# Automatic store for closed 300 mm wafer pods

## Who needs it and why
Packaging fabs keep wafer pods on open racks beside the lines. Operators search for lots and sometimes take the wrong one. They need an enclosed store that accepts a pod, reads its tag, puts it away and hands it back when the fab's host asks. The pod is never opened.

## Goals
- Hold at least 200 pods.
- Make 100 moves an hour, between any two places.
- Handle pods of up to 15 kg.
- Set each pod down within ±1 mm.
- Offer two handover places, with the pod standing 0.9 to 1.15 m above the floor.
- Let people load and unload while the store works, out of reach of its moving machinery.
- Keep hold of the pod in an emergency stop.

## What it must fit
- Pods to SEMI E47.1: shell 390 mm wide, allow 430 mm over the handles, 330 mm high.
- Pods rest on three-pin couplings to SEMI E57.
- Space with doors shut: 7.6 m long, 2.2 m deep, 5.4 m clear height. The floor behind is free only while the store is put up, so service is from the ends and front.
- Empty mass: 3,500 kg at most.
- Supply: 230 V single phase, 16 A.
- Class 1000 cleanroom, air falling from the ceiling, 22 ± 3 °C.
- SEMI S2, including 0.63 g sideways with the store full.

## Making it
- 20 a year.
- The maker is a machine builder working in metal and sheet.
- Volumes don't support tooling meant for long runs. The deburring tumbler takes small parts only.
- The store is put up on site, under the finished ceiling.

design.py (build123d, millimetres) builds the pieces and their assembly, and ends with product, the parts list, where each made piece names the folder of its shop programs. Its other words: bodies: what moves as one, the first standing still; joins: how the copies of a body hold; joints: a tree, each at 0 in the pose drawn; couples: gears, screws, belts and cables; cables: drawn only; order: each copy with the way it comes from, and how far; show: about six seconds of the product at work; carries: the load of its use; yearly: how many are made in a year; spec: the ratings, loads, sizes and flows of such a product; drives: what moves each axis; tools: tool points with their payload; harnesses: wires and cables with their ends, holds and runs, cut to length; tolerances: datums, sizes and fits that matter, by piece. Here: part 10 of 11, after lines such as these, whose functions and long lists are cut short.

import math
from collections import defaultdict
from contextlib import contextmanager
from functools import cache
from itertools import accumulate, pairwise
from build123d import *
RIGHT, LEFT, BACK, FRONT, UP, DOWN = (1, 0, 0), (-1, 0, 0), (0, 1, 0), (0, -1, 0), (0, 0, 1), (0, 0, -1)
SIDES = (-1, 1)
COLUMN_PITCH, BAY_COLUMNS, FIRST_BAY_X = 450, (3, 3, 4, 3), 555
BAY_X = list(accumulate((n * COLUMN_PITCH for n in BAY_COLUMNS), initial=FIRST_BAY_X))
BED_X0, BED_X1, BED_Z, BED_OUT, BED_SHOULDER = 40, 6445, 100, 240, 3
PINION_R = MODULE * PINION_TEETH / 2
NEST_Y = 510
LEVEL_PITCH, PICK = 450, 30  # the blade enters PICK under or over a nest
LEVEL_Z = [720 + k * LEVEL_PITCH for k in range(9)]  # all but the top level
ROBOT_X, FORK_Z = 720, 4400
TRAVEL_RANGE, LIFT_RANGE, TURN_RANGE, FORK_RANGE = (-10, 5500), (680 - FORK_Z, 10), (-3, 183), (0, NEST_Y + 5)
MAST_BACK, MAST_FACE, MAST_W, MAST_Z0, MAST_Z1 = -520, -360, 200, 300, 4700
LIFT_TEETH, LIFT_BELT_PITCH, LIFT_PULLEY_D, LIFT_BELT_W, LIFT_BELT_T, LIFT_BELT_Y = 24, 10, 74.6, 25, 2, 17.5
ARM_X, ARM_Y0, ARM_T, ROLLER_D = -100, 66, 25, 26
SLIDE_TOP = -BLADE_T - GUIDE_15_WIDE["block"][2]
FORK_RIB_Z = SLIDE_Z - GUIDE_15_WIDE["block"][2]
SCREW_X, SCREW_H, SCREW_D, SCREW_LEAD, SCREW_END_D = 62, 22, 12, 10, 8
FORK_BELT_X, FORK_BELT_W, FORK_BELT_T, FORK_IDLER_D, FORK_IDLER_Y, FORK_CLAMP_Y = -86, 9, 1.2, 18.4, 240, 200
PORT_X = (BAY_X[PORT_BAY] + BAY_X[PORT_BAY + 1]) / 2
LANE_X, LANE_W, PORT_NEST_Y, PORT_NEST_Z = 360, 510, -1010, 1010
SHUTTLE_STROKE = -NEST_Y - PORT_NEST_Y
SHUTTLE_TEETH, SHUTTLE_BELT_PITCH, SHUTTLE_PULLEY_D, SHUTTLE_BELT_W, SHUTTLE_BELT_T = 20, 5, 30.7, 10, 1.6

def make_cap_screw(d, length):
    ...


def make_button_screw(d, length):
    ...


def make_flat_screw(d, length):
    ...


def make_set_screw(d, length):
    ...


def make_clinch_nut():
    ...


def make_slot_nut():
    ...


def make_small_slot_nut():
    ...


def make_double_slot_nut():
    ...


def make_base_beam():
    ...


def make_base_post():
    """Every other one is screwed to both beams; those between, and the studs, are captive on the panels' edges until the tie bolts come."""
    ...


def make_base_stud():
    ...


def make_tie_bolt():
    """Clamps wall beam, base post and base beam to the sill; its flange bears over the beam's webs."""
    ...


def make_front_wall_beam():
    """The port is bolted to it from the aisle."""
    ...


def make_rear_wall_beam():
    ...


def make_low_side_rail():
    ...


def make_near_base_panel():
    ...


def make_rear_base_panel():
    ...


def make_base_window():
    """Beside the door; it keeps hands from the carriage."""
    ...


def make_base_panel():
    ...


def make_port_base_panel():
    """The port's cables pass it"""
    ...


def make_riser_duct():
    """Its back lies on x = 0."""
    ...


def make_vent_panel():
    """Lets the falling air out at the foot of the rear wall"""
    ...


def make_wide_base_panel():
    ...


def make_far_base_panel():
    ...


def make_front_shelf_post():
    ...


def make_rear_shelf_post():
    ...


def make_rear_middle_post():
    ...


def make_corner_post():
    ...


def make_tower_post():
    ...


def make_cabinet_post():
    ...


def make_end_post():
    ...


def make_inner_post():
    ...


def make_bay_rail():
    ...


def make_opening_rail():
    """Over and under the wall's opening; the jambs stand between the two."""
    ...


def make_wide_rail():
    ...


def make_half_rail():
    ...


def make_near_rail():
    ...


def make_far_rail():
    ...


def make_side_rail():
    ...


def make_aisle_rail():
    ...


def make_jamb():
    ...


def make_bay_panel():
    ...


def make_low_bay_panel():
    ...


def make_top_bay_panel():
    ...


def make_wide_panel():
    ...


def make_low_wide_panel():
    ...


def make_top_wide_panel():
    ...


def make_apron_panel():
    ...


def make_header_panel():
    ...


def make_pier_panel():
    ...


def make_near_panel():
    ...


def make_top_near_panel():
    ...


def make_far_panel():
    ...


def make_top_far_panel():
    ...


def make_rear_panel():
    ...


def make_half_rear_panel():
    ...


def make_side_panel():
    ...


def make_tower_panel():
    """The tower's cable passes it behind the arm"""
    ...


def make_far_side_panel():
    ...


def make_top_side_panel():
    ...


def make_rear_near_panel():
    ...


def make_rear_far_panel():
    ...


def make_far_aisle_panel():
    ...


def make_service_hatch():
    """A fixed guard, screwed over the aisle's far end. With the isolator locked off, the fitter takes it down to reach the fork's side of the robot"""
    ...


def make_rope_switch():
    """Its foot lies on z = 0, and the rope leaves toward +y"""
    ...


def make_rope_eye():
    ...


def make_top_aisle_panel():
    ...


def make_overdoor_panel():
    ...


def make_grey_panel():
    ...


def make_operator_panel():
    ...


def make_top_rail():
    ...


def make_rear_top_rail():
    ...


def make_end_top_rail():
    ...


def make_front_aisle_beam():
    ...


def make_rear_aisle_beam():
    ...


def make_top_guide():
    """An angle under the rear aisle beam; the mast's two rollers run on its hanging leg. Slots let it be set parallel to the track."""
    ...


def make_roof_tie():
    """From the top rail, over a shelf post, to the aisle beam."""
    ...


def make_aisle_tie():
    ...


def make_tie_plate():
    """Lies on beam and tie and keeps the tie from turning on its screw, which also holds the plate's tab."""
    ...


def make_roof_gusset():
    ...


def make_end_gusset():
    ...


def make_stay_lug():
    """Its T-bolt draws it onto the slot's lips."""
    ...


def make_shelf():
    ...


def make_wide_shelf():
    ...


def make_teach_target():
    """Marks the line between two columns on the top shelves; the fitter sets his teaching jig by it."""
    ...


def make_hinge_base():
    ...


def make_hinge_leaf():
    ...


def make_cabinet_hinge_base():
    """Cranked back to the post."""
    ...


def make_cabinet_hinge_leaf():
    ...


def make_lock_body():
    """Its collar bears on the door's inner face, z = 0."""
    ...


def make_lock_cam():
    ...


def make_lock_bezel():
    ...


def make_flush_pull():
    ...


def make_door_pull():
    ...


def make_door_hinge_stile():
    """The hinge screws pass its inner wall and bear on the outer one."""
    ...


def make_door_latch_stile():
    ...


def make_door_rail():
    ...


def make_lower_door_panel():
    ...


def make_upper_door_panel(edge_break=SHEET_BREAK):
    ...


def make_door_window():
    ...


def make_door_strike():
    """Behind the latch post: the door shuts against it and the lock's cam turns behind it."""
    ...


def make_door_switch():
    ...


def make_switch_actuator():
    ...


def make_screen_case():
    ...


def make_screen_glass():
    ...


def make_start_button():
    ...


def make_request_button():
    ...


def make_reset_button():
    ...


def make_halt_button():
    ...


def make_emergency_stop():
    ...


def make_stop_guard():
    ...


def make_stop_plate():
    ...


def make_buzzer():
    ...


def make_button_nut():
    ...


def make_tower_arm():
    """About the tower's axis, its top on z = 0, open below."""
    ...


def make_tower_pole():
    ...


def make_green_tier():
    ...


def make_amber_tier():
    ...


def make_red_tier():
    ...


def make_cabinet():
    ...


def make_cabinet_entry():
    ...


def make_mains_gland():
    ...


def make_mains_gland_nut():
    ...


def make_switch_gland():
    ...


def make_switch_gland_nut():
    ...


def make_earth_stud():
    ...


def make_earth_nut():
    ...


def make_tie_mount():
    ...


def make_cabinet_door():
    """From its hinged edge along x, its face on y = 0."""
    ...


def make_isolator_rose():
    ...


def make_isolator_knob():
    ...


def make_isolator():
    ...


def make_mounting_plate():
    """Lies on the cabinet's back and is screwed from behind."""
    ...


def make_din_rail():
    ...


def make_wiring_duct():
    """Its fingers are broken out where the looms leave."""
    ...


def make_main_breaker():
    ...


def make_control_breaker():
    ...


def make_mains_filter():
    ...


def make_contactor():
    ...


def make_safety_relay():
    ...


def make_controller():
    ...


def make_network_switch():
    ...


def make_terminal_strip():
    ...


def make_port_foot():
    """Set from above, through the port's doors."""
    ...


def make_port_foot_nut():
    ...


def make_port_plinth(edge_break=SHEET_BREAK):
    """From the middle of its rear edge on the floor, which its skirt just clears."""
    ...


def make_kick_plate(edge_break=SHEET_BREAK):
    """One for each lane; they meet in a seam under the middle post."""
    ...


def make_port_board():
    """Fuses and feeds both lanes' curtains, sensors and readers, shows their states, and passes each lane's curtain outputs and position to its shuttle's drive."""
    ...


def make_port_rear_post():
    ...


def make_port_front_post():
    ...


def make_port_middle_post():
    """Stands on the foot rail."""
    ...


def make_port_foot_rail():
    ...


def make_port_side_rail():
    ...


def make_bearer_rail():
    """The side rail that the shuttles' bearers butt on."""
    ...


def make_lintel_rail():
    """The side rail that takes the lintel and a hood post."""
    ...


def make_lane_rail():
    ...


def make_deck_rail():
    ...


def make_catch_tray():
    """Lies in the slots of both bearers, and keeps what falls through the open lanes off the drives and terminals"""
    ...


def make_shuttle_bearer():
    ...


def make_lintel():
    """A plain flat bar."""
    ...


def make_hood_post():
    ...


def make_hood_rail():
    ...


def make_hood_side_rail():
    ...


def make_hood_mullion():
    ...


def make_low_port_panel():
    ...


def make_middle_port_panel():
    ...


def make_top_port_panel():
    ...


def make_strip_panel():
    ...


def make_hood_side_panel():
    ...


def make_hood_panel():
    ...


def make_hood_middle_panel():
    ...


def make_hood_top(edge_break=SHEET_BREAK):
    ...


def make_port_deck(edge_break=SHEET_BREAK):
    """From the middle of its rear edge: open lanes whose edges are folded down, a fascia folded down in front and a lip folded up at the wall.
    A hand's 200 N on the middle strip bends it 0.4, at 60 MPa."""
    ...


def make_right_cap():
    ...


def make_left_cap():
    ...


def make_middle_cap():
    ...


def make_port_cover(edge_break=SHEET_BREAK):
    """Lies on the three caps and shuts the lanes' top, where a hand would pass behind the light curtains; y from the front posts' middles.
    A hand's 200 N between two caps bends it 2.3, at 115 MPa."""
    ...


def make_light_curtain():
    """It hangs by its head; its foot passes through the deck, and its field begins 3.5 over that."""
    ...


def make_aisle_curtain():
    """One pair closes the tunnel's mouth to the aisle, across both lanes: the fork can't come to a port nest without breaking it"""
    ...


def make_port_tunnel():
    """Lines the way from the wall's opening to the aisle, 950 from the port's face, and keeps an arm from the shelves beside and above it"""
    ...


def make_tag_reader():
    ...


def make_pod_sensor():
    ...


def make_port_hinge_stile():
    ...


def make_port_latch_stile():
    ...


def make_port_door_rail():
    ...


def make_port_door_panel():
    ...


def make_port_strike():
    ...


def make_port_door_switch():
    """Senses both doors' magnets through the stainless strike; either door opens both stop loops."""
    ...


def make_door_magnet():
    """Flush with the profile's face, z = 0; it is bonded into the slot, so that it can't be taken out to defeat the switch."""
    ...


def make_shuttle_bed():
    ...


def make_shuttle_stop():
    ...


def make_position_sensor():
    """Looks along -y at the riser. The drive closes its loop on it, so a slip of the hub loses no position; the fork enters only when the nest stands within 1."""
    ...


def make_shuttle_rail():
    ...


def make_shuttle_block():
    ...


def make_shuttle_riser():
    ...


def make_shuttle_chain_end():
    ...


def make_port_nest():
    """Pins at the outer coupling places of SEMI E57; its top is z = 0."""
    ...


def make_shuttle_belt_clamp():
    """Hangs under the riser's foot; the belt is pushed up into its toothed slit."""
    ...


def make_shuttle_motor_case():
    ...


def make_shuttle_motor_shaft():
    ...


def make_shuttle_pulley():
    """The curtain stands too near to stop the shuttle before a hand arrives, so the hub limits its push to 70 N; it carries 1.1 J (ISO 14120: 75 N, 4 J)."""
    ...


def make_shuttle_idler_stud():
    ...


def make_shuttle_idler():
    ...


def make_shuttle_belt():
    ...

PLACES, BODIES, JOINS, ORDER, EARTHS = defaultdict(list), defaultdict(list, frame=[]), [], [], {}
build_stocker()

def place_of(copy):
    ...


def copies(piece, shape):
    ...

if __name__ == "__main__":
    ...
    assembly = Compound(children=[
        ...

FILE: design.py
        *copies("End post", make_end_post()),  # End post
        *copies("Base beam", make_base_beam()),  # Base beam
        *copies("Base post", make_base_post()),  # Base post
        *copies("Base stud", make_base_stud()),  # Base stud

        *copies("Near base panel", make_near_base_panel()),  # Near base panel
        *copies("Base panel", make_base_panel()),  # Base panel
        *copies("Port base panel", make_port_base_panel()),  # Port base panel
        *copies("Wide base panel", make_wide_base_panel()),  # Wide base panel
        *copies("Far base panel", make_far_base_panel()),  # Far base panel
        *copies("Front wall beam", make_front_wall_beam()),  # Front wall beam
        *copies("Small slot nut", make_small_slot_nut()),  # Small slot nut
        *copies("Tie bolt", make_tie_bolt()),  # Tie bolt
        *copies("Rear base panel", make_rear_base_panel()),  # Rear base panel
        *copies("Vent panel", make_vent_panel()),  # Vent panel
        *copies("Rear wall beam", make_rear_wall_beam()),  # Rear wall beam
        *copies("Rear middle post", make_rear_middle_post()),  # Rear middle post
        *copies("Tower post", make_tower_post()),  # Tower post
        *copies("Cabinet post", make_cabinet_post()),  # Cabinet post
        *copies("Corner post", make_corner_post()),  # Corner post
        *copies("Base window", make_base_window()),  # Base window
        *copies("Low side rail", make_low_side_rail()),  # Low side rail
        *copies("Slot nut", make_slot_nut()),  # Slot nut
        *copies("Double slot nut", make_double_slot_nut()),  # Double slot nut
        *copies("Front shelf post", make_front_shelf_post()),  # Front shelf post
        *copies("Rear shelf post", make_rear_shelf_post()),  # Rear shelf post
        *copies("Near panel", make_near_panel()),  # Near panel
        *copies("Near rail", make_near_rail()),  # Near rail
        *copies("Top near panel", make_top_near_panel()),  # Top near panel
        *copies("Rear near panel", make_rear_near_panel()),  # Rear near panel
        *copies("Far panel", make_far_panel()),  # Far panel
        *copies("Far rail", make_far_rail()),  # Far rail
        *copies("Top far panel", make_top_far_panel()),  # Top far panel
        *copies("Rear far panel", make_rear_far_panel()),  # Rear far panel
        *copies("Far side panel", make_far_side_panel()),  # Far side panel
        *copies("Side rail", make_side_rail()),  # Side rail
        *copies("Low bay panel", make_low_bay_panel()),  # Low bay panel
        *copies("Bay rail", make_bay_rail()),  # Bay rail
        *copies("Opening rail", make_opening_rail()),  # Opening rail
        *copies("Bay panel", make_bay_panel()),  # Bay panel
        *copies("Top bay panel", make_top_bay_panel()),  # Top bay panel
        *copies("Low wide panel", make_low_wide_panel()),  # Low wide panel
        *copies("Wide rail", make_wide_rail()),  # Wide rail
        *copies("Wide panel", make_wide_panel()),  # Wide panel
        *copies("Top wide panel", make_top_wide_panel()),  # Top wide panel
        *copies("Apron panel", make_apron_panel()),  # Apron panel
        *copies("Pier panel", make_pier_panel()),  # Pier panel
        *copies("Jamb", make_jamb()),  # Jamb
        *copies("Header panel", make_header_panel()),  # Header panel
        *copies("Rear panel", make_rear_panel()),  # Rear panel
        *copies("Half rear panel", make_half_rear_panel()),  # Half rear panel
        *copies("Half rail", make_half_rail()),  # Half rail
        *copies("Far aisle panel", make_far_aisle_panel()),  # Far aisle panel
        *copies("Service hatch", make_service_hatch()),  # Service hatch
        *copies("Aisle rail", make_aisle_rail()),  # Aisle rail
        *copies("Grey panel", make_grey_panel()),  # Grey panel
        *copies("Operator panel", make_operator_panel()),  # Operator panel
        *copies("Tower panel", make_tower_panel()),  # Tower panel
        *copies("Top side panel", make_top_side_panel()),  # Top side panel
        *copies("Overdoor panel", make_overdoor_panel()),  # Overdoor panel
        *copies("Top aisle panel", make_top_aisle_panel()),  # Top aisle panel
        *copies("Side panel", make_side_panel()),  # Side panel
        *copies("Screen case", make_screen_case()),  # Screen case
        *copies("Screen glass", make_screen_glass()),  # Screen glass
        *copies("Start button", make_start_button()),  # Start button
        *copies("Button nut", make_button_nut()),  # Button nut
        *copies("Request button", make_request_button()),  # Request button
        *copies("Reset button", make_reset_button()),  # Reset button
        *copies("Halt button", make_halt_button()),  # Halt button
        *copies("Stop guard", make_stop_guard()),  # Stop guard
        *copies("Emergency stop", make_emergency_stop()),  # Emergency stop
        *copies("Tower arm", make_tower_arm()),  # Tower arm
        *copies("Tower pole", make_tower_pole()),  # Tower pole
        *copies("Green tier", make_green_tier()),  # Green tier
        *copies("Amber tier", make_amber_tier()),  # Amber tier
        *copies("Red tier", make_red_tier()),  # Red tier
        *copies("Buzzer", make_buzzer()),  # Buzzer
        *copies("Port plinth", make_port_plinth()),  # Port plinth
        *copies("Port foot", make_port_foot()),  # Port foot
        *copies("Port foot nut", make_port_foot_nut()),  # Port foot nut
        *copies("Kick plate", make_kick_plate()),  # Kick plate
        *copies("Port rear post", make_port_rear_post()),  # Port rear post
        *copies("Port front post", make_port_front_post()),  # Port front post
        *copies("Port foot rail", make_port_foot_rail()),  # Port foot rail
        *copies("Port middle post", make_port_middle_post()),  # Port middle post
        *copies("Din rail", make_din_rail()),  # Din rail
        *copies("Port board", make_port_board()),  # Port board
        *copies("Lane rail", make_lane_rail()),  # Lane rail
        *copies("Strip panel", make_strip_panel()),  # Strip panel
        *copies("Deck rail", make_deck_rail()),  # Deck rail
        *copies("Port hinge stile", make_port_hinge_stile()),  # Port hinge stile
        *copies("Port door rail", make_port_door_rail()),  # Port door rail
        *copies("Port door panel", make_port_door_panel()),  # Port door panel
        *copies("Port latch stile", make_port_latch_stile()),  # Port latch stile
        *copies("Flush pull", make_flush_pull()),  # Flush pull
        *copies("Lock body", make_lock_body()),  # Lock body
        *copies("Lock cam", make_lock_cam()),  # Lock cam
        *copies("Lock bezel", make_lock_bezel()),  # Lock bezel
        *copies("Hinge base", make_hinge_base()),  # Hinge base
        *copies("Hinge leaf", make_hinge_leaf()),  # Hinge leaf
        *copies("Port strike", make_port_strike()),  # Port strike
        *copies("Port door switch", make_port_door_switch()),  # Port door switch
        *copies("Door magnet", make_door_magnet()),  # Door magnet
        *copies("Port side rail", make_port_side_rail()),  # Port side rail
        *copies("Bearer rail", make_bearer_rail()),  # Bearer rail
        *copies("Lintel rail", make_lintel_rail()),  # Lintel rail
        *copies("Low port panel", make_low_port_panel()),  # Low port panel
        *copies("Shuttle bearer", make_shuttle_bearer()),  # Shuttle bearer
        *copies("Catch tray", make_catch_tray()),  # Catch tray
        *copies("Middle port panel", make_middle_port_panel()),  # Middle port panel
        *copies("Top port panel", make_top_port_panel()),  # Top port panel
        *copies("Shuttle bed", make_shuttle_bed()),  # Shuttle bed
        *copies("Shuttle rail", make_shuttle_rail()),  # Shuttle rail
        *copies("Shuttle block", make_shuttle_block()),  # Shuttle block
        *copies("Shuttle stop", make_shuttle_stop()),  # Shuttle stop
        *copies("Position sensor", make_position_sensor()),  # Position sensor
        *copies("Shuttle motor case", make_shuttle_motor_case()),  # Shuttle motor case
        *copies("Shuttle motor shaft", make_shuttle_motor_shaft()),  # Shuttle motor shaft
        *copies("Shuttle pulley", make_shuttle_pulley()),  # Shuttle pulley
        *copies("Shuttle idler stud", make_shuttle_idler_stud()),  # Shuttle idler stud
        *copies("Shuttle idler", make_shuttle_idler()),  # Shuttle idler
        *copies("Shuttle belt", make_shuttle_belt()),  # Shuttle belt
        *copies("Shuttle belt clamp", make_shuttle_belt_clamp()),  # Shuttle belt clamp
        *copies("Shuttle riser", make_shuttle_riser()),  # Shuttle riser
        *copies("Shuttle chain end", make_shuttle_chain_end()),  # Shuttle chain end
        *copies("Port nest", make_port_nest()),  # Port nest
        *copies("Port deck", make_port_deck()),  # Port deck
        *copies("Tag reader", make_tag_reader()),  # Tag reader
        *copies("Light curtain", make_light_curtain()),  # Light curtain
        *copies("Aisle curtain", make_aisle_curtain()),  # Aisle curtain
        *copies("Port tunnel", make_port_tunnel()),  # Port tunnel
        *copies("Lintel", make_lintel()),  # Lintel
        *copies("Pod sensor", make_pod_sensor()),  # Pod sensor
        *copies("Hood post", make_hood_post()),  # Hood post
        *copies("Left cap", make_left_cap()),  # Left cap
        *copies("Middle cap", make_middle_cap()),  # Middle cap
        *copies("Right cap", make_right_cap()),  # Right cap
        *copies("Port cover", make_port_cover()),  # Port cover
        *copies("Hood rail", make_hood_rail()),  # Hood rail
        *copies("Hood middle panel", make_hood_middle_panel()),  # Hood middle panel
        *copies("Hood mullion", make_hood_mullion()),  # Hood mullion
        *copies("Hood panel", make_hood_panel()),  # Hood panel
        *copies("Stop plate", make_stop_plate()),  # Stop plate
        *copies("Hood side panel", make_hood_side_panel()),  # Hood side panel
        *copies("Hood side rail", make_hood_side_rail()),  # Hood side rail
        *copies("Hood top", make_hood_top()),  # Hood top
        *copies("Door switch", make_door_switch()),  # Door switch
        *copies("Door hinge stile", make_door_hinge_stile()),  # Door hinge stile
        *copies("Door rail", make_door_rail()),  # Door rail
        *copies("Lower door panel", make_lower_door_panel()),  # Lower door panel
        *copies("Upper door panel", make_upper_door_panel()),  # Upper door panel
        *copies("Door latch stile", make_door_latch_stile()),  # Door latch stile
        *copies("Door pull", make_door_pull()),  # Door pull
        *copies("Riser duct", make_riser_duct()),  # Riser duct
        *copies("Door strike", make_door_strike()),  # Door strike
        *copies("Door window", make_door_window()),  # Door window
        *copies("Switch actuator", make_switch_actuator()),  # Switch actuator
        *copies("Cabinet", make_cabinet()),  # Cabinet
        *copies("Clinch nut", make_clinch_nut()),  # Clinch nut
        *copies("Mounting plate", make_mounting_plate()),  # Mounting plate
        *copies("Wiring duct", make_wiring_duct()),  # Wiring duct
        *copies("Terminal strip", make_terminal_strip()),  # Terminal strip
        *copies("Main breaker", make_main_breaker()),  # Main breaker
        *copies("Control breaker", make_control_breaker()),  # Control breaker
        *copies("Mains filter", make_mains_filter()),  # Mains filter
        *copies("Contactor", make_contactor()),  # Contactor
        *copies("Safety relay", make_safety_relay()),  # Safety relay
        *copies("Controller", make_controller()),  # Controller
        *copies("Network switch", make_network_switch()),  # Network switch
        *copies("Cabinet entry", make_cabinet_entry()),  # Cabinet entry
        *copies("Mains gland", make_mains_gland()),  # Mains gland
        *copies("Mains gland nut", make_mains_gland_nut()),  # Mains gland nut
        *copies("Switch gland", make_switch_gland()),  # Switch gland
        *copies("Switch gland nut", make_switch_gland_nut()),  # Switch gland nut
        *copies("Cabinet door", make_cabinet_door()),  # Cabinet door
        *copies("Isolator rose", make_isolator_rose()),  # Isolator rose
        *copies("Isolator knob", make_isolator_knob()),  # Isolator knob
        *copies("Isolator", make_isolator()),  # Isolator
        *copies("Earth stud", make_earth_stud()),  # Earth stud
        *copies("Earth nut", make_earth_nut()),  # Earth nut
        *copies("Tie mount", make_tie_mount()),  # Tie mount
        *copies("Cabinet hinge base", make_cabinet_hinge_base()),  # Cabinet hinge base
        *copies("Cabinet hinge leaf", make_cabinet_hinge_leaf()),  # Cabinet hinge leaf
        *copies("Shelf", make_shelf()),  # Shelf
        *copies("Wide shelf", make_wide_shelf()),  # Wide shelf
        *copies("Teach target", make_teach_target()),  # Teach target
        *copies("Inner post", make_inner_post()),  # Inner post
        *copies("Rope switch", make_rope_switch()),  # Rope switch
        *copies("Rope eye", make_rope_eye()),  # Rope eye
        *copies("Front aisle beam", make_front_aisle_beam()),  # Front aisle beam
        *copies("Stay lug", make_stay_lug()),  # Stay lug
        *copies("Roof tie", make_roof_tie()),  # Roof tie
        *copies("Top rail", make_top_rail()),  # Top rail
        *copies("Roof gusset", make_roof_gusset()),  # Roof gusset
        *copies("End gusset", make_end_gusset()),  # End gusset
        *copies("Rear aisle beam", make_rear_aisle_beam()),  # Rear aisle beam
        *copies("Top guide", make_top_guide()),  # Top guide
        *copies("Rear top rail", make_rear_top_rail()),  # Rear top rail
        *copies("End top rail", make_end_top_rail()),  # End top rail
        *copies("Aisle tie", make_aisle_tie()),  # Aisle tie
        *copies("Tie plate", make_tie_plate()),  # Tie plate
        *copies("Button screw M3x8", make_button_screw(3, 8)),  # Button screw M3x8
        *copies("Button screw M4x6", make_button_screw(4, 6)),  # Button screw M4x6
        *copies("Button screw M4x8", make_button_screw(4, 8)),  # Button screw M4x8
        *copies("Button screw M4x10", make_button_screw(4, 10)),  # Button screw M4x10
        *copies("Button screw M4x30", make_button_screw(4, 30)),  # Button screw M4x30
        *copies("Button screw M5x10", make_button_screw(5, 10)),  # Button screw M5x10
        *copies("Button screw M6x10", make_button_screw(6, 10)),  # Button screw M6x10
        *copies("Button screw M6x12", make_button_screw(6, 12)),  # Button screw M6x12
        *copies("Button screw M6x14", make_button_screw(6, 14)),  # Button screw M6x14
        *copies("Button screw M6x16", make_button_screw(6, 16)),  # Button screw M6x16
        *copies("Button screw M6x20", make_button_screw(6, 20)),  # Button screw M6x20
        *copies("Button screw M6x30", make_button_screw(6, 30)),  # Button screw M6x30
        *copies("Button screw M6x35", make_button_screw(6, 35)),  # Button screw M6x35
        *copies("Button screw M6x50", make_button_screw(6, 50)),  # Button screw M6x50
        *copies("Cap screw M4x12", make_cap_screw(4, 12)),  # Cap screw M4x12
        *copies("Cap screw M4x16", make_cap_screw(4, 16)),  # Cap screw M4x16
        *copies("Cap screw M4x20", make_cap_screw(4, 20)),  # Cap screw M4x20
        *copies("Cap screw M4x25", make_cap_screw(4, 25)),  # Cap screw M4x25
        *copies("Cap screw M4x30", make_cap_screw(4, 30)),  # Cap screw M4x30
        *copies("Cap screw M5x8", make_cap_screw(5, 8)),  # Cap screw M5x8
        *copies("Cap screw M5x14", make_cap_screw(5, 14)),  # Cap screw M5x14
        *copies("Cap screw M5x18", make_cap_screw(5, 18)),  # Cap screw M5x18
        *copies("Cap screw M5x20", make_cap_screw(5, 20)),  # Cap screw M5x20
        *copies("Cap screw M5x25", make_cap_screw(5, 25)),  # Cap screw M5x25
        *copies("Cap screw M5x30", make_cap_screw(5, 30)),  # Cap screw M5x30
        *copies("Cap screw M5x50", make_cap_screw(5, 50)),  # Cap screw M5x50
        *copies("Cap screw M5x80", make_cap_screw(5, 80)),  # Cap screw M5x80
        *copies("Cap screw M6x10", make_cap_screw(6, 10)),  # Cap screw M6x10
        *copies("Cap screw M6x16", make_cap_screw(6, 16)),  # Cap screw M6x16
        *copies("Cap screw M6x20", make_cap_screw(6, 20)),  # Cap screw M6x20
        *copies("Cap screw M6x25", make_cap_screw(6, 25)),  # Cap screw M6x25
        *copies("Cap screw M6x35", make_cap_screw(6, 35)),  # Cap screw M6x35
        *copies("Cap screw M6x40", make_cap_screw(6, 40)),  # Cap screw M6x40
        *copies("Cap screw M6x70", make_cap_screw(6, 70)),  # Cap screw M6x70
        *copies("Cap screw M8x20", make_cap_screw(8, 20)),  # Cap screw M8x20
        *copies("Cap screw M8x30", make_cap_screw(8, 30)),  # Cap screw M8x30
        *copies("Cap screw M8x35", make_cap_screw(8, 35)),  # Cap screw M8x35
        *copies("Cap screw M8x55", make_cap_screw(8, 55)),  # Cap screw M8x55
        *copies("Cap screw M12x50", make_cap_screw(12, 50)),  # Cap screw M12x50
        *copies("Flat screw M4x12", make_flat_screw(4, 12)),  # Flat screw M4x12
        *copies("Flat screw M4x16", make_flat_screw(4, 16)),  # Flat screw M4x16
        *copies("Flat screw M6x16", make_flat_screw(6, 16)),  # Flat screw M6x16
        *copies("Flat screw M6x20", make_flat_screw(6, 20)),  # Flat screw M6x20
        *copies("Set screw M4x6", make_set_screw(4, 6)),  # Set screw M4x6
        *copies("Set screw M5x8", make_set_screw(5, 8)),  # Set screw M5x8
        *copies("Set screw M6x16", make_set_screw(6, 16)),  # Set screw M6x16
    ])


# ================================================================ Joints, drives and ratings


def slide(name, base, moves, at, axis, span, **more):
    return {"name": name, "type": "slide", "on": base, "moves": moves, "at": at, "axis": axis, "range": span, **more}


def hinge(name, base, copy, axis, **more):
    """The body of this name turns about an axis through the copy's origin."""
    return {"name": name, "type": "hinge", "on": base, "moves": name, "at": place_of(copy).position, "axis": axis, **more}


def per_mm(diameter):
    """Degrees that a wheel turns for a millimetre at its rim."""
    return 360 / (math.pi * diameter)


FORK_AT = (ROBOT_X, 0, FORK_Z)
STAGE_RANGE = [v / 2 for v in FORK_RANGE]
AT_NEST = {"travel": (BAY_X[0] + BAY_X[1]) / 2 - ROBOT_X, "lift": LEVEL_Z[-1] + PICK - FORK_Z}  # the fork reaches out only in front of a nest
DOORS = (("left port door", "Hinge leaf-1", DOWN, 180), ("right port door", "Hinge leaf-3", UP, 180),
         ("service door", "Hinge leaf-6", UP, 176), ("cabinet door", "Cabinet hinge leaf-1", DOWN, 180))
JOINTS = [
    slide("travel", "frame", "carriage", (ROBOT_X, 0, BED_Z), RIGHT, TRAVEL_RANGE),
    hinge("pinion", "carriage", "Pinion-1", UP),
    *(hinge(f"top roller {k}", "carriage", f"Top roller-{k}", UP) for k in (1, 2)),
    slide("lift", "carriage", "lift", (ROBOT_X + MAST_FACE, 0, FORK_Z), UP, LIFT_RANGE),
    hinge("lift shaft", "carriage", "Lift shaft-1", FRONT),
    hinge("lift idler", "carriage", "Lift idler-1", FRONT),
    hinge("turn", "lift", "Turn motor rotor-1", UP, moves="head", range=TURN_RANGE),
    slide("fork", "head", "middle slide", (ROBOT_X, 0, FORK_Z + FORK_RIB_Z), FRONT, STAGE_RANGE, after=AT_NEST),
    slide("blade", "middle slide", "blade", (ROBOT_X, 0, FORK_Z + SLIDE_TOP), FRONT, STAGE_RANGE),
    hinge("fork screw", "head", "Fork screw-1", BACK),
    *(hinge(f"fork idler {k}", "middle slide", f"Fork idler-{k}", RIGHT) for k in (1, 2)),
    *(slide(f"shuttle {n}", "frame", f"shuttle {n}", PLACES["Shuttle block"][n - 1].position, BACK, (0, SHUTTLE_STROKE)) for n in (1, 2)),
    *(hinge(f"shuttle {wheel} {n}", "frame", f"Shuttle {wheel}-{n}", DOWN) for wheel in ("pulley", "idler") for n in (1, 2)),
    *(hinge(door, "frame", leaf, axis, range=(0, swing), after={f"{door} lock": 90}, holds_by="hand") for door, leaf, axis, swing in DOORS),
    *(hinge(f"{door} lock", door, f"Lock cam-{n}", BACK if "port" in door else RIGHT, range=(0, 90), holds_by=[f"Lock body-{n}", f"Lock cam-{n}"]) for n, (door, *_) in enumerate(DOORS, 1)),
    hinge("isolator", "cabinet door", "Isolator knob-1", LEFT, range=(0, 90), holds_by=["Isolator rose-1", "Isolator knob-1"]),
    slide("pod 1", "blade", "pod 1", FORK_AT, UP, (0, PICK), loose=True, after={**AT_NEST, "fork": NEST_Y / 2}),  # once it is out from under its guard
    *(slide(f"pod {n}", seat, f"pod {n}", PLACES["Pod shell"][n - 1].position, UP, (0, PICK), loose=True) for n, seat in enumerate(("shuttle 1", "shuttle 2"), 2)),  # lifted off the pins, then drawn out to the front
]
COUPLES = [
    {"follows": "pinion", "drive": "travel", "ratio": per_mm(2 * PINION_R), "between": ["Pinion-1", "Rack-1"]},
    *({"follows": f"top roller {k}", "drive": "travel", "ratio": s * per_mm(ROLLER_D), "between": [f"Top roller-{k}", "Top guide-1"], "friction": True} for k, s in enumerate(SIDES, 1)),
    {"follows": "lift shaft", "drive": "lift", "ratio": 360 / (LIFT_TEETH * LIFT_BELT_PITCH), "between": ["Lift pulley-1", "Belt clamp-1"], "belt": "Lift belt-1"},
    {"follows": "lift idler", "drive": "lift shaft", "between": ["Lift idler-1", "Lift pulley-1"], "belt": "Lift belt-2"},
    {"follows": "fork screw", "drive": "fork", "ratio": 360 / SCREW_LEAD, "between": ["Fork screw-1", "Fork nut-1"], "unit": True},
    {"follows": "fork idler 1", "drive": "fork", "ratio": per_mm(FORK_IDLER_D + FORK_BELT_T), "between": ["Fork idler-1", "Base belt clamp-1"], "belt": "Fork belt-1"},
    {"follows": "fork idler 2", "drive": "fork idler 1", "between": ["Fork idler-2", "Fork idler-1"], "belt": "Fork belt-1"},
    {"follows": "blade", "drive": "fork idler 1", "ratio": 1 / per_mm(FORK_IDLER_D + FORK_BELT_T), "between": ["Blade belt clamp-1", "Fork idler-1"], "belt": "Fork belt-1"},
    *({"follows": f"shuttle pulley {n}", "drive": f"shuttle {n}", "ratio": 360 / (SHUTTLE_TEETH * SHUTTLE_BELT_PITCH), "between": [f"Shuttle pulley-{n}", f"Shuttle belt clamp-{n}"], "belt": f"Shuttle belt-{n}"} for n in (1, 2)),
    *({"follows": f"shuttle idler {n}", "drive": f"shuttle pulley {n}", "between": [f"Shuttle idler-{n}", f"Shuttle pulley-{n}"], "belt": f"Shuttle belt-{n}"} for n in (1, 2)),
]
DRIVES = [
    # 2.39 N m x 7 x 0.95 on a pitch radius of 30 gives 530 N; 1.6 m/s is 3565 rpm, where 750 W still give 445 N
    {"joint": "travel", "by": ["Travel motor case-1", "Travel motor shaft-1"], "rated": 445, "peak": 1330, "speed": 1600, "brake": True},
    # 3.18 N m x 10 x 0.92 on a pitch radius of 38.2; 0.98 m/s is 2450 rpm
    {"joint": "lift", "by": ["Lift motor case-1", "Lift motor hub-1"], "rated": 760, "peak": 2280, "speed": 980, "brake": True},
    {"joint": "turn", "by": ["Turn motor stator-1", "Turn motor rotor-1"], "rated": 14, "peak": 42, "speed": 180, "brake": False},
    # 0.32 N m on a lead of 10 at 0.85; the belt doubles the middle slide's 0.2 m/s to 0.4 at the blade
    {"joint": "fork", "by": ["Fork motor case-1", "Fork motor shaft-1"], "rated": 170, "peak": 510, "speed": 200, "brake": False},
    # the pulley's hub slips at 1.1 N m, on a pitch radius of 15.9; 24 kg at 0.8 m/s2 and the seals' drag take 30 N
    *({"joint": f"shuttle {n}", "by": [f"Shuttle motor case-{n}", f"Shuttle motor shaft-{n}"], "rated": 70, "peak": 70, "speed": 300, "brake": False} for n in (1, 2)),
]
STORE_X, STORE_Z = BAY_X[2] + COLUMN_PITCH / 2, LEVEL_Z[-1]
SHOW = [
    {"move": {"travel": STORE_X - ROBOT_X, "lift": STORE_Z + PICK - FORK_Z, "turn": 180, "shuttle 1": SHUTTLE_STROKE}, "seconds": 2},
    {"move": {"fork": NEST_Y / 2}, "seconds": 1},
    {"move": {"lift": STORE_Z - FORK_Z}, "seconds": 0.2},
    {"move": {"lift": STORE_Z - PICK - FORK_Z, "pod 1": PICK}, "seconds": 0.2},  # the pod stays on the shelf's pins
    {"move": {"lift": STORE_Z - FORK_Z, "pod 1": 0}, "seconds": 0.2},
    {"move": {"lift": STORE_Z + PICK - FORK_Z}, "seconds": 0.2},
    {"move": {"fork": 0}, "seconds": 1},
    {"move": {"travel": PORT_X - LANE_X - ROBOT_X, "lift": PORT_NEST_Z + PICK - FORK_Z, "turn": 0, "shuttle 1": 0, "shuttle 2": SHUTTLE_STROKE}, "seconds": 2.5},
]
PAYLOAD = 20
